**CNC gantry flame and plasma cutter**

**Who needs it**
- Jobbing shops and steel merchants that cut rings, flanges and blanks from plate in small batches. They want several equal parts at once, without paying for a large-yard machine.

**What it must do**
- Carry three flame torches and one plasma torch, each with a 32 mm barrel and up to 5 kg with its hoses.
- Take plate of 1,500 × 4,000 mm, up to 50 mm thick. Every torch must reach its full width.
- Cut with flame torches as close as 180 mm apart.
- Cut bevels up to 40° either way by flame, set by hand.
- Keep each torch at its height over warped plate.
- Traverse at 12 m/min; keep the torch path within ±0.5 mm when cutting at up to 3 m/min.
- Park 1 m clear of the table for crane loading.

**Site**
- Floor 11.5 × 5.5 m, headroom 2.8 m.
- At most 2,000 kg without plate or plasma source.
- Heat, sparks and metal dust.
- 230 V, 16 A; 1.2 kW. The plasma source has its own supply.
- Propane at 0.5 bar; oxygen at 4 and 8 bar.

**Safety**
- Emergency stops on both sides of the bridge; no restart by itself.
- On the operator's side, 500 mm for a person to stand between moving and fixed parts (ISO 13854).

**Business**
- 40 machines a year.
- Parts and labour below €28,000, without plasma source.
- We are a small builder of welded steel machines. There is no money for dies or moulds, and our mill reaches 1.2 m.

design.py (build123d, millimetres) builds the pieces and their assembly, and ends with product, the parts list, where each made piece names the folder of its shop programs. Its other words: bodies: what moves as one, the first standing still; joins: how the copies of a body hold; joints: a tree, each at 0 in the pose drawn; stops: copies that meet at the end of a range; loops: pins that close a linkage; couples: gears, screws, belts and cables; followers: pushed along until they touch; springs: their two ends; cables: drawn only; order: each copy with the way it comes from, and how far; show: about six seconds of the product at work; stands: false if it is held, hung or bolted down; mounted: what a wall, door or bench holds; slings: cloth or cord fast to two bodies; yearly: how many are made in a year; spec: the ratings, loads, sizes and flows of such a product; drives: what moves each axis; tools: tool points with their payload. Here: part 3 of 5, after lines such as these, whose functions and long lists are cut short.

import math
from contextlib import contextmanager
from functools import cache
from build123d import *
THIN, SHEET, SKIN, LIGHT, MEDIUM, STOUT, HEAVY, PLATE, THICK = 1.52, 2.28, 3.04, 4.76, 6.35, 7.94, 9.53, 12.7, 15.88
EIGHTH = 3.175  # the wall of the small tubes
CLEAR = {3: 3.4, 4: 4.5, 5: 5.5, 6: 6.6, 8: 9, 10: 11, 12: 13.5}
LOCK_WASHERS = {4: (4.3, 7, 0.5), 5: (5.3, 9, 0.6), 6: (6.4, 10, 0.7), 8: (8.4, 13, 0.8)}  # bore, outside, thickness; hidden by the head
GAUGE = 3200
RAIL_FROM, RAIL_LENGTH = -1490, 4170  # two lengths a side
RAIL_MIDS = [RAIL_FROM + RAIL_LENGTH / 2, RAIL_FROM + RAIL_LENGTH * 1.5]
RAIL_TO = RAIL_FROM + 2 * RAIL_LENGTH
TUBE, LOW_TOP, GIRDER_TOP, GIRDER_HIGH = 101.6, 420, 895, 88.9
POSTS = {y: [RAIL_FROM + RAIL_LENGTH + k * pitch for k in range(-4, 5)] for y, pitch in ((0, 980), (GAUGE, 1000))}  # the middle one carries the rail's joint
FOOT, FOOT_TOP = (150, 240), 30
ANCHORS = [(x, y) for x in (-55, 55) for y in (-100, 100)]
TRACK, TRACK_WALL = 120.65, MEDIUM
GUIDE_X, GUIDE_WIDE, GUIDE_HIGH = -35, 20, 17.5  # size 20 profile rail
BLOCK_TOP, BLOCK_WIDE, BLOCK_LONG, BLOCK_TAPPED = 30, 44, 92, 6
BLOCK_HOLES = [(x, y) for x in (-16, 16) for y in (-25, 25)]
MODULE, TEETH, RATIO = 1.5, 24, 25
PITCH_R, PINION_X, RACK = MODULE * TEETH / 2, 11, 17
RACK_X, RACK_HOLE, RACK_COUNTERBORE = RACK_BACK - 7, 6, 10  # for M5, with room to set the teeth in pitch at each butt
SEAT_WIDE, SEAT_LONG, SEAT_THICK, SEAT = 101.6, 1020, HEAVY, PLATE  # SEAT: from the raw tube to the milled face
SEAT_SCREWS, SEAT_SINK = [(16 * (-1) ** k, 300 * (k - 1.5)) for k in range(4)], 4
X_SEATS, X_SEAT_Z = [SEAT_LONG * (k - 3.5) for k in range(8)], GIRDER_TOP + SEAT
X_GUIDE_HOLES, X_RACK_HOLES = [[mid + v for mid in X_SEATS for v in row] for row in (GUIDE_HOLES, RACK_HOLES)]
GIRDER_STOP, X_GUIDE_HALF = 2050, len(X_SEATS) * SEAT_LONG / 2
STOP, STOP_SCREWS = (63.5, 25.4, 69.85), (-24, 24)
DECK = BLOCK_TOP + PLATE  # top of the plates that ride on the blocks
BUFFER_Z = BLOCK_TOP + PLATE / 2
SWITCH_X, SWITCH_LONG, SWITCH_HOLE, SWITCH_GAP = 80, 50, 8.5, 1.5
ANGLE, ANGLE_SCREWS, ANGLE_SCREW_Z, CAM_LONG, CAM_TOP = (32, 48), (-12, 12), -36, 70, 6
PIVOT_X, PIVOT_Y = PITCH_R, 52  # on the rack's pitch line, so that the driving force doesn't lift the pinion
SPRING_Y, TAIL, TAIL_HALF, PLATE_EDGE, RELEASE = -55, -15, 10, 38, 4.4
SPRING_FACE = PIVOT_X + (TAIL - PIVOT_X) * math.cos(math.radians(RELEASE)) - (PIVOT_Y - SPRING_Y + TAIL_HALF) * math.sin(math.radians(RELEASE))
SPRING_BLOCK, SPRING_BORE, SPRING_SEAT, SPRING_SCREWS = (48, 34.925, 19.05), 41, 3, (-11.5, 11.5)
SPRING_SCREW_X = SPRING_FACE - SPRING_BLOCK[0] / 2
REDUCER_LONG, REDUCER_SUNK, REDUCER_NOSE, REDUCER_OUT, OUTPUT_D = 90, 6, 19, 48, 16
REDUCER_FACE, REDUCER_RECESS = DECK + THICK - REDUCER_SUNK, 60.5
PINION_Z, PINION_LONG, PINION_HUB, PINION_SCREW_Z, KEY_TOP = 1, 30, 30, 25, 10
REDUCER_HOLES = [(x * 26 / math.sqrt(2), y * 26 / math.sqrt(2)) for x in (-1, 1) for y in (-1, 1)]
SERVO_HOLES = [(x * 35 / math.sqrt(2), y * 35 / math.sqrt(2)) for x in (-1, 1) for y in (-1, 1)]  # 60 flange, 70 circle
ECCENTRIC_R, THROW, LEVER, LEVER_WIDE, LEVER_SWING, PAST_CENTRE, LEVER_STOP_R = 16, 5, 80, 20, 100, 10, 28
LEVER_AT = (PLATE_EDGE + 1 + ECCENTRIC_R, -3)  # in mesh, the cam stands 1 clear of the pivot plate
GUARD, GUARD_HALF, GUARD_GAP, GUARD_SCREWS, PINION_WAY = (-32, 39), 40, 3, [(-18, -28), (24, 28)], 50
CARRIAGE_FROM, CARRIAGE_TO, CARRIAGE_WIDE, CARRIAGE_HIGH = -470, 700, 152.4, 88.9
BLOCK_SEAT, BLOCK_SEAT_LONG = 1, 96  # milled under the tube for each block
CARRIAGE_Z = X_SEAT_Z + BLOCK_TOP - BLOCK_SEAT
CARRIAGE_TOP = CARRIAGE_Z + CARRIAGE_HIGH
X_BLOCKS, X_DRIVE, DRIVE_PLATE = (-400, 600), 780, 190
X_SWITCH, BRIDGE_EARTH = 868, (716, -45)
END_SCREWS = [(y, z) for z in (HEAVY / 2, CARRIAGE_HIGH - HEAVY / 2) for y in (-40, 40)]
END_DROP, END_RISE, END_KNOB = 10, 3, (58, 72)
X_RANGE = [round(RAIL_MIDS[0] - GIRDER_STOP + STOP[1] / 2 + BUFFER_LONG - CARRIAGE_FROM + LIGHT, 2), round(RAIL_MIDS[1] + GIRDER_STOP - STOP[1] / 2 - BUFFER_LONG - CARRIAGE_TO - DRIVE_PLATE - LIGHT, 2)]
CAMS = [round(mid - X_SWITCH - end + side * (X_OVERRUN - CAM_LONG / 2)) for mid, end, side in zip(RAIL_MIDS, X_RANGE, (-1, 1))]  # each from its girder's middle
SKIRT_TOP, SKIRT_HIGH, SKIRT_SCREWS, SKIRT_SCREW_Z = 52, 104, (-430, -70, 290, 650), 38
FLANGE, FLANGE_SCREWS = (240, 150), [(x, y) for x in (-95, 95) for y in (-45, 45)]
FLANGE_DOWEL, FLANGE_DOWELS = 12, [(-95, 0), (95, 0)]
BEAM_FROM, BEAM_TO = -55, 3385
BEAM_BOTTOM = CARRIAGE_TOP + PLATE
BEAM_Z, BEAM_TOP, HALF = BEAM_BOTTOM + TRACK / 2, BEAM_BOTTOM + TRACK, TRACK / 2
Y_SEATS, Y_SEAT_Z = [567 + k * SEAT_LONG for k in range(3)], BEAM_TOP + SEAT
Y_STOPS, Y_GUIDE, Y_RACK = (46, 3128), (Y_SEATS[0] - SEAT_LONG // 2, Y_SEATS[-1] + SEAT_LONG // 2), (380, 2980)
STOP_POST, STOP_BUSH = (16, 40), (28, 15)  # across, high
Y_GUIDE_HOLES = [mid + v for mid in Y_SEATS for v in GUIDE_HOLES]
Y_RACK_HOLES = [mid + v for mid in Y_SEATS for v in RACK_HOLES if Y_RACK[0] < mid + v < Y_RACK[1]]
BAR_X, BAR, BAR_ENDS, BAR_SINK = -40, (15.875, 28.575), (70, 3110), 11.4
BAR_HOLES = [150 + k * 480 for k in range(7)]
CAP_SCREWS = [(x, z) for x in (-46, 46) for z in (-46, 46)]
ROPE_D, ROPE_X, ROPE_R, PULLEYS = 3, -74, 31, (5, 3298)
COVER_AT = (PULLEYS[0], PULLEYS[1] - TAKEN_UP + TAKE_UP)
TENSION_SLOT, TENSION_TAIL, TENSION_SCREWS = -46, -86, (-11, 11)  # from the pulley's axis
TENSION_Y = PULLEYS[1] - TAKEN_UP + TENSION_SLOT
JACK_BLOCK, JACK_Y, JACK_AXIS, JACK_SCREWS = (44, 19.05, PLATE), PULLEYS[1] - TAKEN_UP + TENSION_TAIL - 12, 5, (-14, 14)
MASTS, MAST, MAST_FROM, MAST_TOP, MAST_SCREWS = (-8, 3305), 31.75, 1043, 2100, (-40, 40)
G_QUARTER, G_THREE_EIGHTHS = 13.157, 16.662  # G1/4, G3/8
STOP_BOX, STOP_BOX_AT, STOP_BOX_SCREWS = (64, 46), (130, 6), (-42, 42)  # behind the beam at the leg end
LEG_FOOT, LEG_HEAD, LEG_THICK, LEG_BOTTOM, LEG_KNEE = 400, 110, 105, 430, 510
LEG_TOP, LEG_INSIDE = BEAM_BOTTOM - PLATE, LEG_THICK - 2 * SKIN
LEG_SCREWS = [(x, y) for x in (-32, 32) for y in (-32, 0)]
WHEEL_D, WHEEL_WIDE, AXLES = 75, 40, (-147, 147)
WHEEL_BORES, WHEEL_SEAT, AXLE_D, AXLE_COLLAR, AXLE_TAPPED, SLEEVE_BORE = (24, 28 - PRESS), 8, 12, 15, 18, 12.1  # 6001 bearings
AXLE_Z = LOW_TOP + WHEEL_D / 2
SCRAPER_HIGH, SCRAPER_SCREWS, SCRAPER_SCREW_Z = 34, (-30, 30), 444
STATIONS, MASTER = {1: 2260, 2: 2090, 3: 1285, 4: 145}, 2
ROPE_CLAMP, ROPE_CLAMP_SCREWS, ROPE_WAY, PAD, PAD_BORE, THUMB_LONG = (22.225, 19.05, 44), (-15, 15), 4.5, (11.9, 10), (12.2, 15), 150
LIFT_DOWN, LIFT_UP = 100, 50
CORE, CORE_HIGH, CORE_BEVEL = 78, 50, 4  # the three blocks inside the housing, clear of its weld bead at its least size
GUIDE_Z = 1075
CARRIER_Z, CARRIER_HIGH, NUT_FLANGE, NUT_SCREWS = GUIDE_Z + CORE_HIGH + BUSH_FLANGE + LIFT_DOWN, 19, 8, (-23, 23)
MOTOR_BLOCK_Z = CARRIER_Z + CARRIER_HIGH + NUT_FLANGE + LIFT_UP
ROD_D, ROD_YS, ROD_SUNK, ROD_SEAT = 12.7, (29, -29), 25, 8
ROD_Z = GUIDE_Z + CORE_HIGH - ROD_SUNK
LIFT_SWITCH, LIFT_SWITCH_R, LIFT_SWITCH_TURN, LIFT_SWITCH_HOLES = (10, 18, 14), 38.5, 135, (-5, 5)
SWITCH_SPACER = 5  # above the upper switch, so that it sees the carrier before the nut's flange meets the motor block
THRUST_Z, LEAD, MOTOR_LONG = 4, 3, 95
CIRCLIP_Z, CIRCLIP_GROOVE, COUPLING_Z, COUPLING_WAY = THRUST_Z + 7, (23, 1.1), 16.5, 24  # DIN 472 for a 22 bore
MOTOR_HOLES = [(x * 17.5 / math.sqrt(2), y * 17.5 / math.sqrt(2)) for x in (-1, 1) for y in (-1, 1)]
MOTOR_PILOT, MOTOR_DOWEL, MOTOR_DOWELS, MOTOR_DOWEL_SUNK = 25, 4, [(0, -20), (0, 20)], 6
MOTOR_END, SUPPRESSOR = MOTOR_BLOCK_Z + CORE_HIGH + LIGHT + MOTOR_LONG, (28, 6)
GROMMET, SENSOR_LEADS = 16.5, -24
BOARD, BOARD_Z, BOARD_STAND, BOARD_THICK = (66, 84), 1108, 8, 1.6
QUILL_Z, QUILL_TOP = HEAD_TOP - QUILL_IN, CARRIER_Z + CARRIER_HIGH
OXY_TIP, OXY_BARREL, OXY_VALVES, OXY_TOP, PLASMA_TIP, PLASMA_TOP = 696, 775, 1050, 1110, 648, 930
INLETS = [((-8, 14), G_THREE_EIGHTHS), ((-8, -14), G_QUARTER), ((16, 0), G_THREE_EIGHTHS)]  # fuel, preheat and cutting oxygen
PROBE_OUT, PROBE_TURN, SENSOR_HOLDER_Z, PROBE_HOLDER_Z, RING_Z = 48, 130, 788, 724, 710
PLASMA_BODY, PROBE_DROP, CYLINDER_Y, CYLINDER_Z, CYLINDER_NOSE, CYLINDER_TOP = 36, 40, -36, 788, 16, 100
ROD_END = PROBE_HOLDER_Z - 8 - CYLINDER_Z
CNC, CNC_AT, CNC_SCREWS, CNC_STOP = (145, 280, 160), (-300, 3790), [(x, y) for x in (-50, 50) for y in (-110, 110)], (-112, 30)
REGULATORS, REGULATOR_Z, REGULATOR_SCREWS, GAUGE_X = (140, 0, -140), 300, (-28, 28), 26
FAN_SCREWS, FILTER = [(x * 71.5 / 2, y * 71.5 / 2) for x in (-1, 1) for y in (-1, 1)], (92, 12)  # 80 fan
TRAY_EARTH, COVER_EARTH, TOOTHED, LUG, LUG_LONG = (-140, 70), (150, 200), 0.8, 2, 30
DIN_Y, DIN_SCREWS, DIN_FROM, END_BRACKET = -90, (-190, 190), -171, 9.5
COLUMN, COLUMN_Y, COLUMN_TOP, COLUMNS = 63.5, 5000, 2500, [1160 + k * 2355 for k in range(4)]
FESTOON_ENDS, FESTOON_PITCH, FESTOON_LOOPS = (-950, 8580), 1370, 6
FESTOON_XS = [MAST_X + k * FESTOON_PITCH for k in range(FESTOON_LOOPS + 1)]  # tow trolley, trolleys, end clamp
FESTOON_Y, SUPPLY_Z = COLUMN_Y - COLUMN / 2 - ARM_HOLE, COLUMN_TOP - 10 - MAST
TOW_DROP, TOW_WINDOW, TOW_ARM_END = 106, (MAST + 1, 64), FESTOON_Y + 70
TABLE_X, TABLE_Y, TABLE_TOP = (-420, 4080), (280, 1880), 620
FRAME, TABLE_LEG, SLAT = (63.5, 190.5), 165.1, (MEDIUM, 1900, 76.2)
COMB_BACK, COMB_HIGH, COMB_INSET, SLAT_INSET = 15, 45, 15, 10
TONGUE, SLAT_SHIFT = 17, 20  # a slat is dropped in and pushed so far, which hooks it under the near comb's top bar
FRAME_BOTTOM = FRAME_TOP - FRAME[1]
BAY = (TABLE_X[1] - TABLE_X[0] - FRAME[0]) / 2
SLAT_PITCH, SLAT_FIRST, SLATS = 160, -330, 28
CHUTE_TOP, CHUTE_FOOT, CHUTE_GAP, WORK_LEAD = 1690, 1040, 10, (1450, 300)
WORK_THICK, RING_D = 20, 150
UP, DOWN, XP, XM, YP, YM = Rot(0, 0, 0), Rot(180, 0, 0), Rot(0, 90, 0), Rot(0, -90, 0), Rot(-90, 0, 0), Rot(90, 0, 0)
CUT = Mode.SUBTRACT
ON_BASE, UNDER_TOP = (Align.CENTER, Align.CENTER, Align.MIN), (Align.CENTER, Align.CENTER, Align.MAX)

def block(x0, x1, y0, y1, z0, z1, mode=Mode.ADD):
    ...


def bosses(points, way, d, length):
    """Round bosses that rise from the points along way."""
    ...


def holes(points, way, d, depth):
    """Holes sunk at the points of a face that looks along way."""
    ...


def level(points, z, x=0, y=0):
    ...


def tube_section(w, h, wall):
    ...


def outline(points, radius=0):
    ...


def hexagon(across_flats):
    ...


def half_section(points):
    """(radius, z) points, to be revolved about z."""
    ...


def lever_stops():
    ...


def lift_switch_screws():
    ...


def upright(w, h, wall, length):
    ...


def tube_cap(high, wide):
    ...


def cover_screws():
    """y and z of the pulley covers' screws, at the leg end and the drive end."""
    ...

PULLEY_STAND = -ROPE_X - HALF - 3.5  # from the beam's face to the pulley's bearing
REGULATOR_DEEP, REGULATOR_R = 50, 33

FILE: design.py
@cache
def make_fan():
    with BuildPart() as fan:
        with BuildSketch():
            RectangleRounded(80, 80, 4)
            Circle(38, mode=CUT)
            Circle(17)
            Rectangle(78, 3)
            Rectangle(3, 78)
        extrude(amount=25)
        holes(level(FAN_SCREWS, 25), UP, 4, 25)
    return fan.part


@cache
def cable_gland(thread, across_flats, high, bore):
    r, cap = thread / 2, across_flats / 2
    with BuildPart() as gland:
        extrude(hexagon(across_flats), 5)
        revolve(half_section([(0, -9), (r, -9), (r, 5), (cap, 5), (cap, high - 5), (cap - 3, high), (0, high)]), Axis.Z)
        holes([(0, 0, high)], UP, bore, high + 9)
    return gland.part


@cache
def make_cable_lug():
    """Its barrel points along +y."""
    with BuildPart() as lug:
        with BuildSketch():
            SlotCenterPoint((0, 6), (0, 0), 16)
            Circle(4.2, mode=CUT)
        extrude(amount=LUG)
        bosses([(0, 14, 4.6)], YP, 9, LUG_LONG - 14)
    return lug.part


# ---------------------------------------------------------------- table

@cache
def make_table_side():
    with BuildPart() as side:
        extrude(Plane.YZ * tube_section(*FRAME, LIGHT), TABLE_X[1] - TABLE_X[0])
    return side.part


@cache
def make_table_cross():
    with BuildPart() as cross:
        extrude(Plane.ZX * tube_section(FRAME[1], FRAME[0], LIGHT), TABLE_Y[1] - TABLE_Y[0] - 2 * FRAME[0])
        holes([(0, 300, -FRAME[1] / 2)], DOWN, 6.6, LIGHT)  # vent
    return cross.part


def make_table_cap():
    return tube_cap(FRAME[1], FRAME[0])


def make_table_leg():
    return upright(FRAME[0], TABLE_LEG, LIGHT, FRAME_BOTTOM)


def chute_line():
    return (CHUTE_FOOT, CHUTE_GAP), (CHUTE_TOP, FRAME_BOTTOM)


@cache
def make_chute_end():
    near = TABLE_Y[0] + TABLE_LEG
    with BuildPart() as end:
        extrude(Plane.YZ * outline([(near, CHUTE_GAP), *chute_line(), (near, FRAME_BOTTOM)]), LIGHT / 2, both=True)
        holes([(LIGHT / 2, *WORK_LEAD)], XP, CLEAR[8], LIGHT)  # for the plasma's work lead
    return end.part


CHUTE_WIDE = 700


@cache
def make_chute():
    # Leads the slag to the open side
    with BuildPart() as sheet:
        block(LIGHT / 2, BAY - LIGHT / 2, 0, CHUTE_WIDE, 0, SKIN)
    return sheet.part


@cache
def comb(slot_high):
    """x = 0 is its first slot. Combs and slats are bare: they carry the plasma's current from the plate to the frame."""
    slots = SLATS // 2
    with BuildPart() as strip:
        block(-SLAT_PITCH / 2, (slots - 0.5) * SLAT_PITCH, -MEDIUM / 2, MEDIUM / 2, 0, COMB_HIGH)
        with Locations(*[(k * SLAT_PITCH, 0, COMB_BACK) for k in range(slots)]):
            Box(SLAT[0] + 1, MEDIUM, slot_high, align=ON_BASE, mode=CUT)
    return strip.part


def make_slat_comb():
    return comb(COMB_HIGH)


def make_keeper_comb():
    return comb(TONGUE + 1)


@cache
def make_slat():
    """Its tongue lies in a window of the keeper comb, so that a load on the overhang can't tip it."""
    half, top = SLAT[0] / 2, COMB_HIGH - COMB_BACK + 1
    root = FRAME[0] / 2 + COMB_INSET - SLAT_INSET - MEDIUM / 2 - 1
    way_in = root + SLAT_SHIFT - 1, root + SLAT_SHIFT + MEDIUM + 3
    with BuildPart() as slat:
        block(-half, half, 0, SLAT[1], 0, SLAT[2])
        block(-half, half, root, way_in[1], TONGUE, top, CUT)
        block(-half, half, *way_in, 0, top, CUT)
    return slat.part


@cache
def make_work_plate():
    """The plate on the table, with the rings cut so far."""
    rings = [(-875 + 140 * row, y + 175 * k) for row, (y, count) in enumerate([(525, 4), (415, 3), (495, 4), (400, 4), (655, 3)]) for k in range(count) if (row, k) != (1, 3)]
    rings += [(-180, y) for y in (395, 570, 745, 935, 1190, 1505, 1820, 2140)]
    rings += [(x, y + 175 * k) for x, y, count in ((495, 965, 6), (655, 1060, 5), (815, 1145, 7)) for k in range(count)]
    rings += [(830, 785), (1190, 390), (1350, 450), (1350, 645)]
    with BuildPart() as plate:
        with BuildSketch():
            Polygon((-950, 295), (3560, 295), (3560, 2260), (-320, 2260), (-320, 1135), (-680, 1280), (-810, 1310), (-810, 1170), (-965, 1170), align=None)
            with Locations(*rings):
                Circle(RING_D / 2, mode=CUT)
        extrude(amount=WORK_THICK)
    return plate.part


# ---------------------------------------------------------------- the pieces: material and finish, or what is bought

STEEL, SHEET_STEEL, ALUMINIUM, SHAFT = "mild steel S235", "steel DC01", "aluminium 6061-T6", "hardened shaft steel"
RED, ORANGE, DARK, GREY, BLACK, ZINC, YELLOW_ZINC = "#c0392b paint", "#e2451f paint", "#3c3a33 paint", "#4b4c45 paint", "#1f1f1f paint", "zinc steel", "#a08c52 zinc steel"
ANODISED, OILED = "#84745c aluminium", "#4a4a48 steel"
MADE = {
    (STEEL, DARK): "Foot, Short post, Tall post, Low rail, Low rail cap, Girder, Girder cap, Column, Mast, Tow mast, Tow arm, Track arm, Top bar, Table side, Table cross, Table cap, Table leg, Chute end, Chute",
    (STEEL, RED): "Carriage tube, Drive plate, Beam, Beam flange, Cap frame, Gas panel",
    (STEEL, ORANGE): "Leg side, Leg edge, Leg head",
    (STEEL, GREY): "Lifter housing, Lifter cap, Hose eye",
    (STEEL, BLACK): "Console bracket, Shelf",
    (STEEL, ZINC): "Stop block, Spring block, Release cam, Tension plate, Jack block, Rope clamp, Manifold bracket, Limit cam, Switch bracket, Switch flag, Motor plate",
    (STEEL, YELLOW_ZINC): "End plate, Beam cap, Sensor holder, Cylinder holder, Probe holder",
    (STEEL, OILED): "Lower bar, Seat bar",
    (STEEL, "#55585c steel"): "Slat, Slat comb, Keeper comb",
    (SHEET_STEEL, YELLOW_ZINC): "Skirt, Pulley cover, Tension cover, Pinion guard",
    (SHEET_STEEL, "#77705c zinc steel"): "Heat shield",
    (SHEET_STEEL, GREY): "Drive hood",
    (SHEET_STEEL, "#6b5a45 paint"): "Board cover",
    (SHEET_STEEL, BLACK): "Cabinet tray, Cabinet cover",
    ("steel C45", "blackened steel"): "Leg wheel, Leg axle",
    ("steel C45", YELLOW_ZINC): "Scraper",
    ("free-cutting steel 11SMnPb30", ZINC): "Axle sleeve, Pulley spacer, Tension spacer, Stop post",
    (ALUMINIUM, ANODISED): "Pivot plate, Rope pulley, Station plate, Top plate, Master plate, Roller plate, Guide block, Motor block, Nut carrier, Head, Torch arm, Torch clamp",
    (SHAFT, "steel"): "Quill, Guide rod",
    ("phosphor bronze", "bronze"): "Guide bush",
    ("brass C360", "brass"): "Manifold, Rope pad",
    ("stainless steel 304", "stainless steel"): "Sensor ring",
    ("spring steel", "steel"): "Mesh spring",
    ("FR4", "green"): "Lifter board, Valve board",
}
PIECES = {name: {"folder": name.lower().replace(" ", "_"), "material": material, "finish": finish} for (material, finish), names in MADE.items() for name in names.split(", ")}


def thread(male, d, pitch, start, end):
    return {"male": male, "d": d, "pitch": pitch, "from": list(start), "to": list(end)}


def tapped(d, pitch, points, z0, z1):
    return [thread(False, d, pitch, (x, y, z0), (x, y, z1)) for x, y in points]


def stud(d, pitch, z0, z1):
    return [thread(True, d, pitch, (0, 0, z0), (0, 0, z1))]


def buy(name, what, finish="steel", material="steel", grams=None, threads=()):
    PIECES[name] = {"bought": what, "finish": finish, "material": material, **({"grams": grams} if grams else {}), **({"threads": list(threads)} if threads else {})}


buy("Anchor", "floor anchor stud M12 with levelling nut", "blackened steel", threads=stud(12, 1.75, 75, FOOT_TOP - PLATE))
buy("Seat bed", "steel-filled epoxy chocking compound", "#2b2b2b plastic", "epoxy", 590)
for axis, length, kg in (("X", 2 * X_GUIDE_HALF, 18), ("Y", Y_GUIDE[1] - Y_GUIDE[0], 6.7)):
    buy(f"{axis} guide", f"linear ball guide, size 20, {length} long, with long blocks", grams=1000 * kg)
    buy(f"{axis} block", PIECES[f"{axis} guide"]["bought"], grams=390, threads=tapped(5, 0.8, BLOCK_HOLES, BLOCK_TOP, BLOCK_TOP - BLOCK_TAPPED))
for axis, length, watts in (("X", 2 * X_GUIDE_HALF, 400), ("Y", Y_RACK[1] - Y_RACK[0], 200)):
    buy(f"{axis} rack", f"rack set, module 1.5, {length} long, with its 24-tooth pinion", "blackened steel")
    buy(f"{axis} pinion", PIECES[f"{axis} rack"]["bought"], "blackened steel", threads=[thread(False, 5, 0.8, (PINION_HUB / 2, 0, PINION_SCREW_Z), (KEY_TOP + 0.3, 0, PINION_SCREW_Z))])
    buy(f"{axis} servo", f"AC servo motor 230 V {watts} W 3000 rpm with encoder, 60 flange", "black paint", "aluminium", 500 + watts * 1.5)
    buy(f"{axis} servo rotor", PIECES[f"{axis} servo"]["bought"], grams=150 + watts / 2)
    buy(f"{axis} amplifier", f"servo amplifier 230 V {watts} W", "dark grey plastic", "aluminium", 900)
REDUCER = "planetary reducer 25:1, size 60, 3 arcmin, 40 N m, 1.2 kN radial, with bearing nose and clamp hub"
buy("Reducer", REDUCER, "blackened steel", grams=850, threads=tapped(5, 0.8, REDUCER_HOLES, 0, 12) + tapped(5, 0.8, SERVO_HOLES, REDUCER_LONG, REDUCER_LONG - 14))
buy("Reducer output", REDUCER, grams=280)
buy("Reducer input", REDUCER, grams=100)
buy("Shoulder screw", "shoulder screw ISO 7379 10 x 16, M8", "blackened steel", threads=stud(8, 1.25, 0, -13))
buy("Ball knob", "ball knob 25 with M6 stud", "black plastic", "bakelite", 18, stud(6, 1, 0, -12))
buy("End knob", "cylindrical knob 14 x 36 with M5 stud", "black plastic", "bakelite", 9, stud(5, 0.8, 0, -5))
buy("Buffer", "rubber buffer 25 x 25 with M6 stud", "black rubber", "rubber", 24, stud(6, 1, 0, -18))
buy("Stop bush", "rubber bush 28 x 15, bonded on a steel sleeve for M8", "black rubber", "rubber", 14)
buy("Bumper", "rubber buffer 10 x 10 with M4 stud", "black rubber", "rubber", 3, stud(4, 0.7, 0, -10))
buy("Limit switch", "inductive proximity sensor M8x1, 24 V, normally closed, 3 mm on all metals", "nickel", "brass", 20, stud(8, 1, 0, -SWITCH_LONG))
for ring_name in ("Inner ring", "Outer ring"):
    buy(f"{ring_name} 6001", "sealed ball bearing 6001 2RS, 12 x 28 x 8")
    buy(f"{ring_name} 608", "sealed ball bearing 608 2RS, 8 x 22 x 7")
buy("Roller stud", "eccentric track roller KRE19, sealed, with a hexagon socket at both ends", threads=stud(8, 1.25, -10, -20))
buy("Roller", PIECES["Roller stud"]["bought"])
buy("Thumb screw", f"knurled knob 20 with M6x{THUMB_LONG} stud", "zinc steel", threads=stud(6, 1, 30, 0))
buy("Rope sleeve", f"crimp stop sleeve for {ROPE_D} mm wire rope", "copper", "copper")
buy("Hose track", "festoon C-track 30 x 32 with end stops and four trolleys with clamping saddles", "#4b4c45 zinc steel", grams=4200, threads=tapped(6, 1, [(0, y) for y in MASTS], 0, -10))
buy("Hose trolley", PIECES["Hose track"]["bought"], "zinc steel", grams=400)
buy("Lead trolley", PIECES["Hose track"]["bought"], "zinc steel", grams=550)
buy("Hose clamp", "festoon end clamp with saddle 80", "zinc steel", grams=350)
buy("Lead clamp", "festoon end clamp with saddle 160", "zinc steel", grams=500)
buy("Supply track", "festoon C-track 63 x 63 with end stops, tow trolley, five trolleys and end clamp, saddles 160", "#4b4c45 zinc steel", grams=56000, threads=tapped(6, 1, [(0, x) for x in COLUMNS], 0, -10))
for name in ("Tow trolley", "Supply trolley", "Supply clamp"):
    buy(name, PIECES["Supply track"]["bought"], "zinc steel", grams=1300)
buy("Hose tail", "hose tail G1/4 with sealing ring, for 6.3 bore hose", "brass", "brass", threads=stud(G_QUARTER, 1.337, 0, -8))
buy("Valve nipple", "double nipple G1/4 with sealing ring and cone seat", "brass", "brass", threads=stud(G_QUARTER, 1.337, 0, -8) + stud(G_QUARTER, 1.337, 7, 17))
buy("Solenoid valve", "gas solenoid valve with G1/4 swivel nut, normally closed, 24 V 5 W", "brass", "brass", 260, tapped(G_QUARTER, 1.337, [(0, 0)], 9, 17))
buy("Junction box", "distributor box with ten keyed plugs, 24 V", "dark grey plastic", "PBT-GF30", 220)
buy("Lead screw", "lead screw set Tr12x3 with flanged nut", threads=stud(8, 1, 12, 6.5))
buy("Lead nut", PIECES["Lead screw"]["bought"], "bronze", "bronze")
buy("Lift motor", "geared DC motor 24 V 30 W, 8:1, 375 rpm", "zinc steel", grams=520, threads=tapped(4, 0.7, MOTOR_HOLES, 0, 9))
buy("Lift motor shaft", PIECES["Lift motor"]["bought"], grams=45)
buy("Suppressor", "motor noise suppressor 50 V 3 A in a tinned cup: two chokes 4.7 uH, 10 nF and 2 x 2.2 nF", "tin", "brass", 8)
buy("Coupling", "jaw coupling 20 x 26 with clamp hubs, 6 and 8", "aluminium", "aluminium")
buy("Circlip", "internal circlip DIN 472 22 x 1", "blackened steel", "spring steel")
PIECES["Circlip"]["flexible"] = True
buy("Rod bush", "wrapped steel-backed PTFE bush 1/2 x 19/32 x 3/4", "#8a7a5a steel")
buy("Lift switch", "block inductive proximity sensor, 24 V, 3 mm on all metals", "black plastic", "PA6", 12)
buy("Switch spacer", f"round spacer for M3, 3.2 x 6 x {SWITCH_SPACER}", "nickel", "brass")
buy("Bellows", "round bellows of aluminised glass cloth, 80 across, with cuff clips", "#7d6b52 fabric", "fabric", 70)
buy("Lifter plug", "circular connector M16, 12 poles, socket with its keyed plug", "nickel", "brass", 45, stud(16, 1.5, 0, -8))
for name, wall in (("Housing grommet", EIGHTH), ("Cover grommet", THIN)):
    buy(name, f"rubber grommet 12 x {GROMMET}, for a wall of {wall:.1f}", "black rubber", "rubber", 1)
buy("Plug nut", "panel lock nut M16x1.5", "nickel", "brass", threads=tapped(16, 1.5, [(0, 0)], 0, 4.5))

for length in (BOARD_STAND, 35):
    buy(f"Standoff {length}", f"hexagon standoff M3x{length}, male and female", "nickel", "brass", threads=stud(3, 0.5, 0, -6) + tapped(3, 0.5, [(0, 0)], length, length - 6))
buy("Spring washer", "conical spring washer DIN 6796 for M8", "blackened steel")
buy("Star knob", "star knob 52 with M10x80 stud", "#8a6f48 plastic", "bakelite", 88, stud(10, 1.5, 0, -80))
buy("Thrust race", "needle thrust bearing AXK 1024 with its two washers, 10 x 24 x 4")
buy("Flame torch", "oxyfuel machine torch, 32 barrel, three needle valves", "#8f6f45 brass", "brass", 1300,
    stud(18, 1.5, 0, -14) + [thread(True, d, 1.337, (*at, OXY_TOP - OXY_BARREL), (*at, OXY_TOP - OXY_BARREL - 12)) for at, d in INLETS])
buy("Nozzle", "cutting nozzle, 10 to 25 plate", "copper", "copper")
buy("Nozzle nut", "nozzle nut M18x1.5", "brass", "brass", threads=tapped(18, 1.5, [(0, 0)], 11, -6))
ARRESTORS = ("Fuel arrestor", "Preheat arrestor", "Cutting arrestor")
for name, size, (_, d) in zip(ARRESTORS, ("G3/8 left-hand, fuel", "G1/4, oxygen", "G3/8, oxygen"), INLETS):
    buy(name, f"flashback arrestor {size}", "#8f6f45 brass", "brass", 110, tapped(d, 1.337, [(0, 0)], 0, 10))
buy("Plasma torch", "plasma machine torch 100 A, 32 barrel", "#33383c plastic", "phenolic laminate", 700)
buy("Plasma cap", PIECES["Plasma torch"]["bought"], "brass", "brass", 120)
buy("Height sensor", "capacitive height sensor with screened stem and ceramic-insulated tip", "#c9b27a brass", "brass", 180)
buy("Sensor insulator", PIECES["Height sensor"]["bought"], "white ceramic", "ceramic", 2)
buy("Sensor tip", PIECES["Height sensor"]["bought"], "brass", "brass", 5, tapped(4, 0.7, [(0, 0)], 0, 10))
buy("Plate probe", "inductive plate probe, 24 V, 15 mm on steel", "#a08c52 brass", "brass", 110)
buy("Probe cylinder", f"air cylinder 16 x {PROBE_DROP} with non-rotating rod and 5/2 solenoid valve, 24 V 1.8 W", "#84745c aluminium", "aluminium", 130, stud(CYLINDER_NOSE, 1.5, 0, -16))
buy("Probe piston", PIECES["Probe cylinder"]["bought"], grams=30, threads=stud(6, 1, ROD_END + 30, ROD_END))
buy("Control", "CNC shape-cutting control with keypad and display, 24 V 30 W", "black paint", "aluminium", 4500,
    tapped(5, 0.8, CNC_SCREWS, 0, 12) + [thread(False, 22, 1.5, (3 - CNC[0] / 2, *CNC_STOP), (18 - CNC[0] / 2, *CNC_STOP))])
buy("Keypad", PIECES["Control"]["bought"], "#77786f plastic", "PC", 60)
buy("Regulator", "panel gas regulator G1/4, 0 to 10 bar", "brass", "brass", 800, [thread(False, 4, 0.7, (0, y, 0), (12, y, 0)) for y in REGULATOR_SCREWS]
    + tapped(G_QUARTER, 1.337, [(GAUGE_X, 0)], REGULATOR_R + 2, REGULATOR_R - 10) + [thread(False, G_QUARTER, 1.337, (REGULATOR_DEEP, 0, 0), (REGULATOR_DEEP - 12, 0, 0))])
buy("Regulator knob", "fluted push-on knob 42 for a knurled 8 spindle", "black plastic", "PA6", 40)
buy("Gauge", "pressure gauge 54, G1/4", "brass", "brass", 130, stud(G_QUARTER, 1.337, 10, -10))
buy("Stop button", "emergency stop button 22, two normally closed contacts", "red plastic", "PA6 V0", 50, stud(22, 1.5, 0, -14))
buy("Stop box", "one-button box with cable gland", "yellow plastic", "PC", 110, tapped(22, 1.5, [(0, 0)], STOP_BOX[1], STOP_BOX[1] - 15))
buy("Needle valve", "panel needle valve M22 with two 8 hose tails, fitted from behind", "brass", "brass", 190, stud(22, 1.5, 0, 12))
buy("Valve knob", "fluted push-on knob 32 for a knurled 8 spindle", "black plastic", "PA6", 15)
buy("Reset button", "push button 22, one normally open contact", "black plastic", "PA6 V0", 35, stud(22, 1.5, 0, -14))
buy("Main switch", "main switch 22, two poles, 230 V 16 A", "red plastic", "PA6 V0", 70, stud(22, 1.5, 0, -14))
buy("Gland", "cable gland M20x1.5", "grey plastic", "PA6", 14, stud(20, 1.5, 0, -9))
buy("Gland nut", "gland lock nut M20x1.5", "nickel", "brass", threads=tapped(20, 1.5, [(0, 0)], 0, 5))
buy("Small gland", "cable gland M12x1.5", "grey plastic", "PA6", 5, stud(12, 1.5, 0, -9))
buy("Small gland nut", "gland lock nut M12x1.5", "nickel", "brass", threads=tapped(12, 1.5, [(0, 0)], 0, 5))
buy("Toothed washer", "toothed lock washer DIN 6798 A8.4", "zinc steel")
for d, (bore, outside, thick) in LOCK_WASHERS.items():
    buy(f"Lock washer M{d}", f"ribbed conical lock washer for M{d}, {bore} x {outside} x {thick}", "blackened steel", "spring steel")
buy("Cable lug", "crimp ring lug for M8", "tin", "copper")
PIECES["Clinch nut"] = {"bought": "CLINCH M4"}
buy("Panel nut", "panel lock nut M22x1.5", "nickel", "brass", threads=tapped(22, 1.5, [(0, 0)], 0, 5))
buy("Top-hat rail", "top-hat rail EN 60715 35 x 7.5", "zinc steel")
DIN_UNITS = {"Power supply": ("power supply 230 V to 24 V 20 A, current-limited", (85, 125, 125), 1400), "Breaker": ("circuit breaker, two poles, 230 V 16 A", (36, 85, 70), 220),
             "Safety relay": ("two-channel safety relay 24 V with monitored manual reset", (22.5, 100, 115), 190), "Contactor": ("contactor, four poles and a mirror contact, 20 A, coil 24 V", (45, 80, 90), 330),
             "Start relay": ("relay terminal, coil 24 V, potential-free contact", (6.2, 80, 80), 35), "Arc coupler": ("optocoupler terminal 24 V", (6.2, 80, 80), 30),
             "Arc isolator": ("signal isolator 0 to 10 V, 24 V", (6.2, 80, 80), 50), "Terminals": ("terminal strip with earth terminals and 24 V fuse terminals", (90, 60, 48), 200)}
DIN_XS, din_to = {}, DIN_FROM
for name, (what, (wide, _, _), grams) in DIN_UNITS.items():
    buy(name, what, "light grey plastic", "PA6 V0", grams)
    DIN_XS[name] = [din_to + (k + 0.5) * wide for k in range(2 if name == "Contactor" else 1)]
    din_to += wide * len(DIN_XS[name])
buy("End bracket", "screw-clamp end bracket for top-hat rail", "light grey plastic", "PA6 V0", 12)
buy("Fan", "fan 80 x 25, 24 V 3 W", "black plastic", "PBT-GF30", 85, tapped(4, 0.7, FAN_SCREWS, 0, 25))
buy("Filter grille", "cabinet air filter IP54 for an 80 fan, with its mat", "black plastic", "ABS V0", 35)
buy("Filter mat", PIECES["Filter grille"]["bought"], "#8d8d88 felt", "felt", 3)
buy("Cabinet seal", "edge clip seal with bulb, EPDM on a steel carrier", "black rubber", "rubber EPDM", 70)
buy("Work plate", "steel plate 20 thick, part cut", "#77695a steel")
PIECES["Work plate"]["prop"] = True

# ---------------------------------------------------------------- where each copy stands, in the order of assembly

PLACES, BODIES, JOINS, JOINTS, COUPLES, FOLLOWERS, STOPS, SPRINGS, SLINGS, DRIVES, TOOLS = {}, {"ground": []}, [], [], [], [], [], [], [], [], []
OPEN_STEPS = [[]]


def along(frame):
    return [round(v, 6) for v in frame.z_axis.direction]


def spot(frame, *point):
    return [round(v, 3) for v in (frame * Pos(*point)).position]


def place(piece, body, *places):
    """Gives the piece these further copies, and returns their names."""
    first = len(PLACES.setdefault(piece, [])) + 1
    PLACES[piece] += places
    names = [f"{piece}-{first + k}" for k in range(len(places))]
    BODIES.setdefault(body, []).extend(names)
    return names


def put(copies, way=UP, travel=60, **more):
    OPEN_STEPS[-1].append({"put": copies, "from": along(way), "travel": travel, **more})
    return copies


def fit(piece, body, places, way=UP, travel=60):
    return put(place(piece, body, *places), way, travel)


def fit_along(piece, body, frame, points, way, travel=60):
    """Copies whose own z is the way they come from."""
    return fit(piece, body, [frame * Pos(*p) * way for p in points], frame * way, travel)


def fasten(standard, size, body, frame, points, way, travel=None):
    name = {"ISO4762": "Cap screw", "ISO7380": "Button screw", "ISO10642": "Countersunk screw", "ISO4026": "Set screw", "ISO4032": "Nut", "ISO4035": "Thin nut", "ISO2338": "Dowel"}[standard] + " " + size
    PIECES[name] = {"bought": f"{standard} {size}"}
    return fit_along(name, body, frame, points, way, travel or int(size.partition("x")[2] or 20) + 2)


def cap_screws(size, *where):
    return fasten("ISO4762", size, *where)


def button_screws(size, *where):
    return fasten("ISO7380", size, *where)


def on_lock_washers(screws, size, body, frame, points, way, travel=None):
    """For screws that clamp less than their own diameter, and so stretch too little to stay tight."""
    d = int(size[1:].partition("x")[0])
    fit_along(f"Lock washer M{d}", body, frame, points, way, travel or 10)
    return screws(size, body, frame, [tuple(Vector(p) + way.z_axis.direction * LOCK_WASHERS[d][2]) for p in points], way, travel)


def join(how, these, those):
    """Each of these with its partner among those, or with the only one."""
    JOINS.extend([a, b, how] for a, b in zip(these, those * len(these) if len(those) == 1 else those))


@contextmanager
def group(name, way=UP, travel=100, **more):
    OPEN_STEPS.append([])
    yield
    steps = OPEN_STEPS.pop()
    OPEN_STEPS[-1].append({"group": name, "steps": steps})
    put([f"@{name}"], way, travel, **more)


def joint(name, kind, on, frame, moves=None, **more):
    """A joint about or along the frame's z."""
    JOINTS.append({"name": name, "type": kind, "on": on, "moves": moves or name, "at": spot(frame, 0, 0, 0), "axis": along(frame), **more})


def stop(name, at, *between):
    STOPS.append({"joint": name, "at": at, "between": list(between)})


def bearing(size, inner_body, outer_body, frame, way):
    inner, outer = put(place(f"Inner ring {size}", inner_body, frame) + place(f"Outer ring {size}", outer_body, frame), way)
    return [inner], [outer]


def panel_parts(piece, body, frame, points, way, wall, lock_nut="Panel nut"):
    """Panel parts from the front, their nuts from behind."""
    fit_along(piece, body, frame, points, way, 70)
    fit(lock_nut, body, [frame * Pos(*p) * way * Pos(0, 0, -wall) * DOWN for p in points], frame * way * DOWN, 62)


def clinch_nuts(sheet, frame, points, way):
    join("press", fit_along("Clinch nut", "bridge", frame, points, way, 10), sheet)


def limit_switch(frame, face, thick):
    """Set between two nuts in a plate whose face is the frame's z = 0; it senses at z = face."""
    fit_along("Limit switch", "bridge", frame, [(0, 0, face)], UP, 55)
    fasten("ISO4035", "M8x1", "bridge", frame, [(0, 0, 0)], UP, 35)
    fasten("ISO4035", "M8x1", "bridge", frame, [(0, 0, -thick)], DOWN, 25)


def lug_on_washer(body, frame):
    fit("Toothed washer", body, [frame], frame, 20)
    fit("Cable lug", body, [frame * Pos(0, 0, TOOTHED)], frame, 20)


def earth_stud(body, frame, wall):
    """A screw through a wall that is masked bare there, with washer, lug and nut on the frame's side."""
    length = next(n for n in (12, 16, 25) if n > wall + TOOTHED + LUG + 6.8)
    button_screws(f"M8x{length}", body, frame, [(0, 0, -wall)], DOWN)
    lug_on_washer(body, frame)
    fasten("ISO4032", "M8", body, frame, [(0, 0, TOOTHED + LUG)], UP)


ORIGIN = Location()
X_TRACK = Pos(0, GAUGE, X_SEAT_Z) * Rot(0, 0, 90)  # its y runs toward the near end
RAIL_MIDDLE = Pos(RAIL_FROM + RAIL_LENGTH, 0, 0) * X_TRACK
CARRIAGE, BEAM, Y_TRACK = Pos(0, GAUGE, CARRIAGE_Z), Pos(0, 0, BEAM_Z), Pos(0, 0, Y_SEAT_Z)
DRIVE_DECK = CARRIAGE * Pos(0, 0, BLOCK_SEAT)

# Every screw, nut and stud that rides on the bridge, has no lock washer and is not set by hand goes in with medium thread locker.

# Rails and festoon columns, each welded aside and lowered on its anchors
stands = [(x, y) for y, xs in POSTS.items() for x in xs] + [(x, COLUMN_Y) for x in COLUMNS]
anchor_points = [(x + dx, y + dy) for x, y in stands for dx, dy in ANCHORS]
anchors = fit_along("Anchor", "ground", ORIGIN, level(anchor_points, 0), UP)
low_rails = [Pos(x, 0, LOW_TOP - TUBE / 2) for x in RAIL_MIDS]
girders = [Pos(x, GAUGE, GIRDER_TOP) * Rot(0, 0, turn) for x, turn in zip(RAIL_MIDS, (90, -90))]
for rail, post, y, middle, frames in (("Low rail", "Short post", 0, LOW_TOP - TUBE / 2, low_rails), ("Girder", "Tall post", GAUGE, GIRDER_TOP - GIRDER_HIGH / 2, girders)):
    with group(rail.lower()):
        near, far = [fit(rail, "ground", [frame], XP) for frame in frames]
        posts = fit(post, "ground", [Pos(x, y, FOOT_TOP) for x in POSTS[y]], DOWN)
        join("weld", fit("Foot", "ground", [Pos(x, y, FOOT_TOP - PLATE) for x in POSTS[y]], DOWN), posts)
        join("weld", posts[:5] + far, near)
        join("weld", posts[4:], far)
        join("weld", fit(f"{rail} cap", "ground", [Pos(RAIL_FROM, y, middle) * XM * Rot(0, 0, 180)], XM), near)
        join("weld", fit_along(f"{rail} cap", "ground", ORIGIN, [(RAIL_TO, y, middle)], XP), far)
for k, x in enumerate(COLUMNS, 1):
    with group(f"column {k}"):
        column = fit("Column", "ground", [Pos(x, COLUMN_Y, FOOT_TOP)])
        join("weld", fit("Foot", "ground", [Pos(x, COLUMN_Y, FOOT_TOP - PLATE)], DOWN), column)
        join("weld", fit("Track arm", "ground", [Pos(x, COLUMN_Y - COLUMN / 2, SUPPLY_Z + MAST / 2) * Rot(0, 0, 90)], YM), column)
fasten("ISO4032", "M12", "ground", ORIGIN, level(anchor_points, FOOT_TOP), UP, 50)

tow_at, *trolleys_at, clamp_at = [Pos(x, FESTOON_Y, SUPPLY_Z) * Rot(0, 0, -90) for x in FESTOON_XS]
supply = place("Supply track", "ground", Pos(0, FESTOON_Y, SUPPLY_Z) * Rot(0, 0, -90)) + place("Supply clamp", "ground", clamp_at) + place("Tow trolley", "tow trolley", tow_at)
joint("tow trolley", "slide", "ground", tow_at * Pos(0, 0, -20) * YP)
LOOPS = [{"between": ["tow trolley", "bridge"], "type": "slot", "at": spot(tow_at, 0, 0, -TOW_DROP), "axis": [0, 1, 0], "along": [0, 0, 1]}]
for k, at in enumerate(trolleys_at, 1):
    name = f"supply trolley {k}"
    supply += place("Supply trolley", name, at)
    joint(name, "slide", "ground", at * Pos(0, 0, -20) * YP)
    COUPLES.append({"follows": name, "drive": "X", "ratio": round(1 - k / FESTOON_LOOPS, 2), "cable": True})
put(supply, DOWN)
on_lock_washers(cap_screws, "M6x12", "ground", ORIGIN, [(x, FESTOON_Y, SUPPLY_Z + EIGHTH) for x in COLUMNS], UP, 45)


def end_stop(frame):
    """A stop block on the girder, whose buffer looks along the frame's y."""
    fit("Stop block", "ground", [frame * Pos(0, 0, -SEAT)])
    cap_screws("M6x80", "ground", frame, [(u, 0, STOP[2] - SEAT) for u in STOP_SCREWS], UP)
    return fit_along("Buffer", "ground", frame, [(0, STOP[1] / 2, BUFFER_Z)], YP, 20)[0]


def seat_bars(body, track, mids):
    """Each bar is laid on its bed and levelled in line with the last; its screws are tightened once the bed has set."""
    for mid in mids:
        fit_along("Seat bed", body, track, [(0, mid, 0)], UP)
        fit_along("Seat bar", body, track, [(0, mid, 0)], UP)
    button_screws("M6x16", body, track, [(u, mid + v, -SEAT_SINK) for mid in mids for u, v in SEAT_SCREWS], UP)


def rack_drive(axis, carrier, frame, rack_copy, watts, turn):
    """Servo, reducer and pinion on a sprung pivot plate. frame: the pinion's axis on the track; turn: its sense along the axis."""
    seat, pinion, rotor = f"{axis} release", f"{axis} pinion", f"{axis} rotor"
    face, servo_face = frame * Pos(0, 0, REDUCER_FACE), frame * Pos(0, 0, REDUCER_FACE + REDUCER_LONG)
    with group(f"{axis} drive"):
        plate = fit("Pivot plate", seat, [frame * Pos(0, 0, DECK)])
        _, output, hub = put(place("Reducer", seat, face) + place("Reducer output", pinion, face) + place("Reducer input", rotor, face))
        on_lock_washers(cap_screws, "M5x12", seat, frame, level(REDUCER_HOLES, DECK + 6), DOWN)
        wheel = fit(f"{axis} pinion", pinion, [frame], DOWN)
        fasten("ISO4026", "M5x6", pinion, frame, [(KEY_TOP + 6, 0, PINION_SCREW_Z)], XP)
        motor = put(place(f"{axis} servo", seat, servo_face) + place(f"{axis} servo rotor", rotor, servo_face))
        join("clamp", [hub], motor[1:])
        cap_screws("M5x20", seat, servo_face, level(SERVO_HOLES, 8), UP)
    fit_along("Shoulder screw", carrier, frame, [(PIVOT_X, y, DECK) for y in (PIVOT_Y, SPRING_Y)], UP, 32)
    ends = [(SPRING_FACE - SPRING_BORE, SPRING_Y, DECK + THICK / 2), (TAIL + SPRING_SEAT, SPRING_Y, DECK + THICK / 2)]
    spring = fit("Mesh spring", carrier, [frame * Pos(*ends[0]) * XP], frame * XM, 20)
    seat_block = fit("Spring block", carrier, [frame * Pos(SPRING_FACE, SPRING_Y, DECK)], frame * XM, 45)
    cap_screws("M5x30", carrier, frame, [(SPRING_SCREW_X, SPRING_Y + y, DECK + SPRING_BLOCK[2]) for y in SPRING_SCREWS], UP)
    SPRINGS.append({"copy": spring[0], "from": [carrier, spot(frame, *ends[0])], "to": [seat, spot(frame, *ends[1])]})
    joint(seat, "hinge", carrier, frame * Pos(PIVOT_X, PIVOT_Y, DECK + THICK / 2), range=[-RELEASE, 0])  # the mesh spring keeps it on its stop
    stop(seat, 0, wheel[0], rack_copy)
    stop(seat, -RELEASE, plate[0], seat_block[0])
    joint(pinion, "hinge", seat, face)
    joint(rotor, "hinge", seat, servo_face)
    COUPLES.append({"follows": pinion, "drive": axis, "ratio": turn * math.degrees(1 / PITCH_R), "between": [wheel[0], rack_copy], "unit": True})
    COUPLES.append({"follows": rotor, "drive": pinion, "ratio": RATIO, "between": [hub, output], "unit": True})
    # The mesh spring's 155 N keep the pinion in the rack up to 870 N. Motor and reducer give 1,600 N in X and 800 in Y; the amplifiers limit both.
    DRIVES.append({"joint": axis, "by": motor, "rated": 550, "peak": 550, "speed": 200, "brake": False})
    return plate


def release_lever(frame, plate, pins):
    """Frees the bridge for pushing by hand."""
    pivot = frame * Pos(*LEVER_AT, DECK)
    lever = pivot * Rot(0, 0, -LEVER_SWING / 2)
    cam = fit("Release cam", "X lever", [lever])
    fit("Shoulder screw", "bridge", [pivot], UP, 32)
    fit_along("Ball knob", "X lever", lever, [(LEVER, 0, THICK)], UP)
    joint("X lever", "hinge", "bridge", pivot * Pos(0, 0, THICK / 2), range=[0, LEVER_SWING], holds_by=cam + plate)
    for at, pin in zip((0, LEVER_SWING), pins):
        stop("X lever", at, cam[0], pin)
    FOLLOWERS.append({"joint": "X release", "between": plate + cam, "toward": 1})


# X guide, rack and drive carriage
seat_bars("ground", RAIL_MIDDLE, X_SEATS)
put(place("X guide", "ground", RAIL_MIDDLE * Pos(GUIDE_X, 0, 0)))
x_rack = fit("X rack", "ground", [RAIL_MIDDLE])
cap_screws("M5x16", "ground", RAIL_MIDDLE, [(GUIDE_X, v, GUIDE_HIGH - 8.5) for v in X_GUIDE_HOLES], UP, 30)
cap_screws("M5x20", "ground", RAIL_MIDDLE, [(RACK_X, v, RACK - 5.5) for v in X_RACK_HOLES], UP, 30)
X_PINION, BRIDGE_STUD = X_TRACK * Pos(PINION_X, -X_DRIVE, 0), DRIVE_DECK * Pos(*BRIDGE_EARTH, PLATE)
with group("drive carriage", XM, 1800):
    tube = fit("Carriage tube", "bridge", [CARRIAGE])
    drive_plate = fit("Drive plate", "bridge", [DRIVE_DECK], XP)
    join("weld", drive_plate, tube)
    fit("X block", "bridge", [X_TRACK * Pos(GUIDE_X, -x, 0) for x in X_BLOCKS], DOWN)
    cap_screws("M5x14", "bridge", CARRIAGE, [(x - v, GUIDE_X + u, HEAVY) for x in X_BLOCKS for u, v in BLOCK_HOLES], UP, 100)
    lever_pins = fasten("ISO2338", "8x24", "bridge", X_PINION, level(lever_stops(), BLOCK_TOP), UP)
    join("press", lever_pins, drive_plate)
    earth_stud("bridge", BRIDGE_STUD, PLATE)
    fit("Pinion guard", "bridge", [X_PINION], DOWN)
    on_lock_washers(button_screws, "M4x10", "bridge", X_PINION, level(GUARD_SCREWS, BLOCK_TOP - THIN), DOWN)
    join("press", fasten("ISO2338", "12x24", "bridge", CARRIAGE, level(FLANGE_DOWELS, CARRIAGE_HIGH - 12), UP), tube)
x_buffers = [end_stop(X_TRACK * Pos(0, -x, 0) * Rot(0, 0, turn)) for x, turn in ((RAIL_MIDS[0] - GIRDER_STOP, 180), (RAIL_MIDS[1] + GIRDER_STOP, 0))]
front, rear = CARRIAGE_FROM - LIGHT, CARRIAGE_TO + DRIVE_PLATE + LIGHT
rear_end = DRIVE_DECK * Pos(0, 0, (PLATE - HEAVY) / 2)
end_plates = fit("End plate", "bridge", [CARRIAGE * Pos(front, 0, 0)], XM) + fit("End plate", "bridge", [rear_end * Pos(rear - LIGHT, 0, 0)], XP)
fit_along("End knob", "bridge", CARRIAGE, [(front, *END_KNOB)], XM)
cap_screws("M5x16", "bridge", CARRIAGE, [(front, y, z) for y, z in END_SCREWS], XM)
cap_screws("M5x16", "bridge", rear_end, [(rear, y, z) for y, z in END_SCREWS[:2]], XP)
for mid, cam in zip(RAIL_MIDS, CAMS):
    cam_frame = Pos(mid, 0, 0) * X_TRACK * Pos(HALF, cam, CAM_TOP)
    fit("Limit cam", "ground", [cam_frame], YP)
    on_lock_washers(button_screws, "M5x12", "ground", cam_frame, [(SKIN, y, ANGLE_SCREW_Z) for y in ANGLE_SCREWS], XP)
limit_switch(DRIVE_DECK * Pos(X_SWITCH, SWITCH_X, 0) * DOWN, BLOCK_TOP - CAM_TOP - SWITCH_GAP, PLATE)
fit("Skirt", "bridge", [CARRIAGE * Pos(0, -CARRIAGE_WIDE / 2, 0)], YM)
on_lock_washers(button_screws, "M5x12", "bridge", CARRIAGE, [(x, -CARRIAGE_WIDE / 2 - THIN, SKIRT_SCREW_Z) for x in SKIRT_SCREWS], YM)
joint("X", "slide", "ground", X_TRACK * Pos(GUIDE_X, 0, GUIDE_HIGH / 2) * YM, "bridge", range=X_RANGE)
for at, plate, rubber in zip(X_RANGE, end_plates, x_buffers):
    stop("X", at, plate, rubber)
release_lever(X_PINION, rack_drive("X", "bridge", X_PINION, x_rack[0], 400, 1), lever_pins)

# Beam and leg
with group("beam and leg"):
    beam = fit("Beam", "bridge", [BEAM])
    join("weld", fit("Beam flange", "bridge", [Pos(0, GAUGE, CARRIAGE_TOP)], DOWN), beam)
    join("weld", fit_along("Cap frame", "bridge", BEAM, [(0, BEAM_FROM + MEDIUM, 0)], YM) + fit_along("Cap frame", "bridge", BEAM, [(0, BEAM_TO - MEDIUM, 0)], YP), beam)
    with group("leg", DOWN):
        head = fit("Leg head", "bridge", [Pos(0, 0, LEG_TOP)])
        sides = fit("Leg side", "bridge", [Pos(0, side * (LEG_THICK - SKIN) / 2, 0) for side in (-1, 1)], DOWN)
        join("weld", sides, head)
        for k, (turn, way) in enumerate(((0, XP), (180, XM)), 1):
            with group(f"leg edge {k}", way, 160):
                edge = fit("Leg edge", "bridge", [Rot(0, 0, turn)])
                clinch_nuts(edge, Rot(0, 0, turn), [(LEG_FOOT / 2 - SKIN, y, SCRAPER_SCREW_Z) for y in SCRAPER_SCREWS], XM)
            join("weld", sides, edge)
        for k, x in enumerate(AXLES, 1):
            name, axle_frame = f"leg wheel {k}", Pos(x, 0, AXLE_Z) * YP
            with group(f"wheel set {k}", DOWN):
                wheel = fit("Leg wheel", name, [axle_frame])
                axle = fit("Leg axle", "bridge", [axle_frame], YP, 80)
                for end in (axle_frame, axle_frame * DOWN):
                    inner, outer = bearing(6001, "bridge", name, end * Pos(0, 0, WHEEL_WIDE / 2 - WHEEL_SEAT), end)
                    join("press", inner + outer, axle + wheel)
                    fit("Axle sleeve", "bridge", [end * Pos(0, 0, WHEEL_WIDE / 2)], end)
            for way, side in ((YM, -1), (YP, 1)):
                on_lock_washers(cap_screws, "M8x16", "bridge", ORIGIN, [(x, side * LEG_THICK / 2, AXLE_Z)], way)
            joint(name, "hinge", "bridge", axle_frame)
        for turn in (0, 180):
            fit("Scraper", "bridge", [Rot(0, 0, turn) * Pos(LEG_FOOT / 2, 0, 0)], Rot(0, 0, turn) * XP)
            button_screws("M4x10", "bridge", Rot(0, 0, turn), [(LEG_FOOT / 2 + SKIN, y, SCRAPER_SCREW_Z) for y in SCRAPER_SCREWS], XP)
    on_lock_washers(cap_screws, "M8x20", "bridge", BEAM, level(LEG_SCREWS, TRACK_WALL - HALF), UP, 140)
cap_screws("M10x25", "bridge", CARRIAGE, level(FLANGE_SCREWS, CARRIAGE_HIGH + PLATE), UP)
for y, way, side in ((BEAM_FROM, YM, -1), (BEAM_TO, YP, 1)):
    fit_along("Beam cap", "bridge", BEAM, [(0, y, 0)], way)
    on_lock_washers(button_screws, "M5x12", "bridge", BEAM, [(x, y + side * SKIN, z) for x, z in CAP_SCREWS], way)

# Y guides, rack and rope pulleys
seat_bars("bridge", Y_TRACK, Y_SEATS)
fit("Y guide", "bridge", [Y_TRACK * Pos(GUIDE_X, 0, 0)])
y_rack = fit("Y rack", "bridge", [Y_TRACK])
cap_screws("M5x16", "bridge", Y_TRACK, [(GUIDE_X, y, GUIDE_HIGH - 8.5) for y in Y_GUIDE_HOLES], UP, 30)
cap_screws("M5x20", "bridge", Y_TRACK, [(RACK_X, y, RACK - 5.5) for y in Y_RACK_HOLES], UP, 30)
for k, y in STATIONS.items():
    fit("Y block", f"station {k}", [Y_TRACK * Pos(GUIDE_X, y, 0)], YM, y + 120)
fit_along("Stop post", "bridge", BEAM, [(0, y, HALF) for y in Y_STOPS], UP)
y_buffers = fit_along("Stop bush", "bridge", BEAM, [(0, y, HALF + STOP_POST[1]) for y in Y_STOPS], UP)
cap_screws("M8x65", "bridge", BEAM, [(0, y, HALF + STOP_POST[1] + STOP_BUSH[1]) for y in Y_STOPS], UP)
fit("Lower bar", "bridge", [Pos(BAR_X, 0, BEAM_BOTTOM)], DOWN)
fasten("ISO10642", "M5x35", "bridge", ORIGIN, [(BAR_X, y, BEAM_BOTTOM - BAR[1] + 0.1) for y in BAR_HOLES], DOWN)
for k, y in enumerate(PULLEYS, 1):
    name, face = f"rope pulley {k}", BEAM * Pos(-HALF, y, 0) * XM
    if k == 1:
        fit("Pulley spacer", "bridge", [face], XM)
    else:
        fit("Tension plate", "bridge", [face], XM)
        button_screws("M6x16", "bridge", face, [(u, TENSION_Y - y, STOUT) for u in TENSION_SCREWS], UP)
        fit_along("Jack block", "bridge", face, [(0, JACK_Y - y, 0)], UP)
        button_screws("M5x20", "bridge", face, [(u, JACK_Y - y, JACK_BLOCK[2]) for u in JACK_SCREWS], UP)
        fasten("ISO4026", "M6x40", "bridge", face, [(0, TENSION_TAIL - 40, JACK_AXIS)], YM)
        fit("Tension spacer", "bridge", [face * Pos(0, 0, STOUT)], XM)
    with group(f"pulley set {k}", XM):
        pulley = fit("Rope pulley", name, [face * Pos(0, 0, PULLEY_STAND + 3.5)])
        join("press", bearing(608, "bridge", name, face * Pos(0, 0, PULLEY_STAND), XM)[1], pulley)
    button_screws("M8x25" if k == 1 else "M8x16", "bridge", face, [(0, 0, PULLEY_STAND + 7)], UP)
    fit("Pulley cover" if k == 1 else "Tension cover", "bridge", [BEAM * Pos(-HALF, COVER_AT[k - 1], 0) * (UP if k == 1 else DOWN)], XM)
    joint(name, "hinge", "bridge", face * Pos(0, 0, PULLEY_STAND + 3.5))
on_lock_washers(button_screws, "M4x10", "bridge", BEAM, [(-HALF - THIN, y, z) for y, z in cover_screws()], XM)


def guide_with_bush(body, frame):
    guide = fit("Guide block", body, [frame])
    bush = fit("Guide bush", body, [frame * Pos(0, 0, CORE_HIGH)], UP, 70)
    join("press", bush, guide)  # and honed to the quill
    return bush


def lift_switch(body, face, way, stand=0):
    """On a block's face that looks along way, or on two spacers that stand there."""
    high, sense = LIFT_SWITCH[2] + stand, along(way)[2]
    if stand:
        fit_along("Switch spacer", body, face, level(lift_switch_screws(), 0), way, 10)
    fit("Lift switch", body, [face * Rot(0, 0, LIFT_SWITCH_TURN) * Pos(LIFT_SWITCH_R, 0, stand * sense) * way], way)
    cap_screws(f"M3x{20 + stand}", body, face, level(lift_switch_screws(), high * sense), way)

def lifter_works(k, axis):
    """Quill, lead screw and motor between two blocks and two rods."""
    station, lift, screw = f"station {k}", f"Z{k}", f"lead screw {k}"
    bush = guide_with_bush(station, axis * Pos(0, 0, GUIDE_Z))
    rods = fit("Guide rod", station, [axis * Pos(0, y, ROD_Z) for y in ROD_YS])
    cap_screws("M4x35", station, axis, [(0, y, GUIDE_Z) for y in ROD_YS], DOWN)
    lift_switch(station, axis * Pos(0, 0, GUIDE_Z + CORE_HIGH), UP)
    with group(f"quill {k}", UP, 320):
        carrier = fit("Nut carrier", lift, [axis * Pos(0, 0, CARRIER_Z)])
        join("press", fit("Quill", lift, [axis * Pos(0, 0, QUILL_Z)], UP, 400), carrier)
        join("press", fit_along("Rod bush", lift, axis, [(0, y, CARRIER_Z) for y in ROD_YS], UP), carrier)
        spindle, lead_nut = put(place("Lead screw", screw, axis * Pos(0, 0, MOTOR_BLOCK_Z + THRUST_Z)) + place("Lead nut", lift, axis * Pos(0, 0, QUILL_TOP)), UP, 110)
        cap_screws("M4x16", lift, axis, [(x, 0, QUILL_TOP + NUT_FLANGE - 4.5) for x in NUT_SCREWS], UP, 25)
    top = axis * Pos(0, 0, MOTOR_BLOCK_Z)
    with group(f"thrust bearing {k}"):
        mount = fit("Motor block", station, [top])
        join("press", fasten("ISO2338", "4x10", station, top, level(MOTOR_DOWELS, CORE_HIGH - MOTOR_DOWEL_SUNK), UP), mount)
        _, outer = bearing(608, screw, station, top * Pos(0, 0, THRUST_Z), UP)
        join("press", outer, mount)
        join("snap", fit("Circlip", station, [top * Pos(0, 0, CIRCLIP_Z)]), mount)
        lift_switch(station, top, DOWN, SWITCH_SPACER)
    fasten("ISO4035", "M8x1", screw, top, [(0, 0, CIRCLIP_Z)], UP, 50)
    coupling = fit("Coupling", screw, [top * Pos(0, 0, COUPLING_Z)])
    with group(f"lift motor {k}"):
        seat = top * Pos(0, 0, CORE_HIGH)
        fit("Motor plate", station, [seat])
        motor = put(place("Lift motor", station, seat * Pos(0, 0, LIGHT)) + place("Lift motor shaft", screw, seat * Pos(0, 0, LIGHT)))
        cap_screws("M4x10", station, seat, level(MOTOR_HOLES, 0), DOWN)
        join("solder", fit_along("Suppressor", station, axis, [(0, 0, MOTOR_END)], UP), motor[:1])
    cap_screws("M4x55", station, seat, [(0, y, LIGHT) for y in ROD_YS], UP)
    join("clamp", [spindle, motor[1]], coupling)
    joint(lift, "slide", station, axis * Pos(0, 0, GUIDE_Z + CORE_HIGH / 2), range=[-LIFT_DOWN, LIFT_UP])
    stop(lift, -LIFT_DOWN, carrier[0], bush[0])
    stop(lift, LIFT_UP, lead_nut, mount[0])
    joint(screw, "hinge", station, top * Pos(0, 0, THRUST_Z + 3.5))
    COUPLES.append({"follows": screw, "drive": lift, "ratio": -360 / LEAD, "between": [spindle, lead_nut], "unit": True})
    DRIVES.append({"joint": lift, "by": motor, "rated": 350, "peak": 460, "speed": 18, "brake": False})


def plate_probes(torch_body, top):
    """Cylinder, fork and probes. top: the torch's axis in the top face of the cylinder's holder."""
    nose, fork = top * Pos(0, CYLINDER_Y, 0), top * Pos(0, 0, PROBE_HOLDER_Z - CYLINDER_Z)
    cylinder = put(place("Probe cylinder", torch_body, nose) + place("Probe piston", "probes", nose), UP, 90)
    fasten("ISO4032", "M6", "probes", fork, [(0, CYLINDER_Y, PLATE + 5.2)], DOWN, 40)
    fit("Probe holder", "probes", [fork], DOWN, 100)
    fasten("ISO4032", "M6", "probes", fork, [(0, CYLINDER_Y, 0)], DOWN)
    fit("Plate probe", "probes", [fork * Pos(side * PROBE_OUT, 0, 0) for side in (-1, 1)], DOWN)
    fasten("ISO4026", "M5x8", "probes", fork, [(side * PROBE_OUT, 12, PLATE / 2) for side in (-1, 1)], YP)
    joint("probes", "slide", torch_body, nose, range=[-PROBE_DROP, 0])
    for at in (-PROBE_DROP, 0):
        stop("probes", at, *cylinder)
    DRIVES.append({"joint": "probes", "by": cylinder, "rated": 85, "peak": 100, "speed": 150, "brake": False})  # at the plasma's 5 bar of air
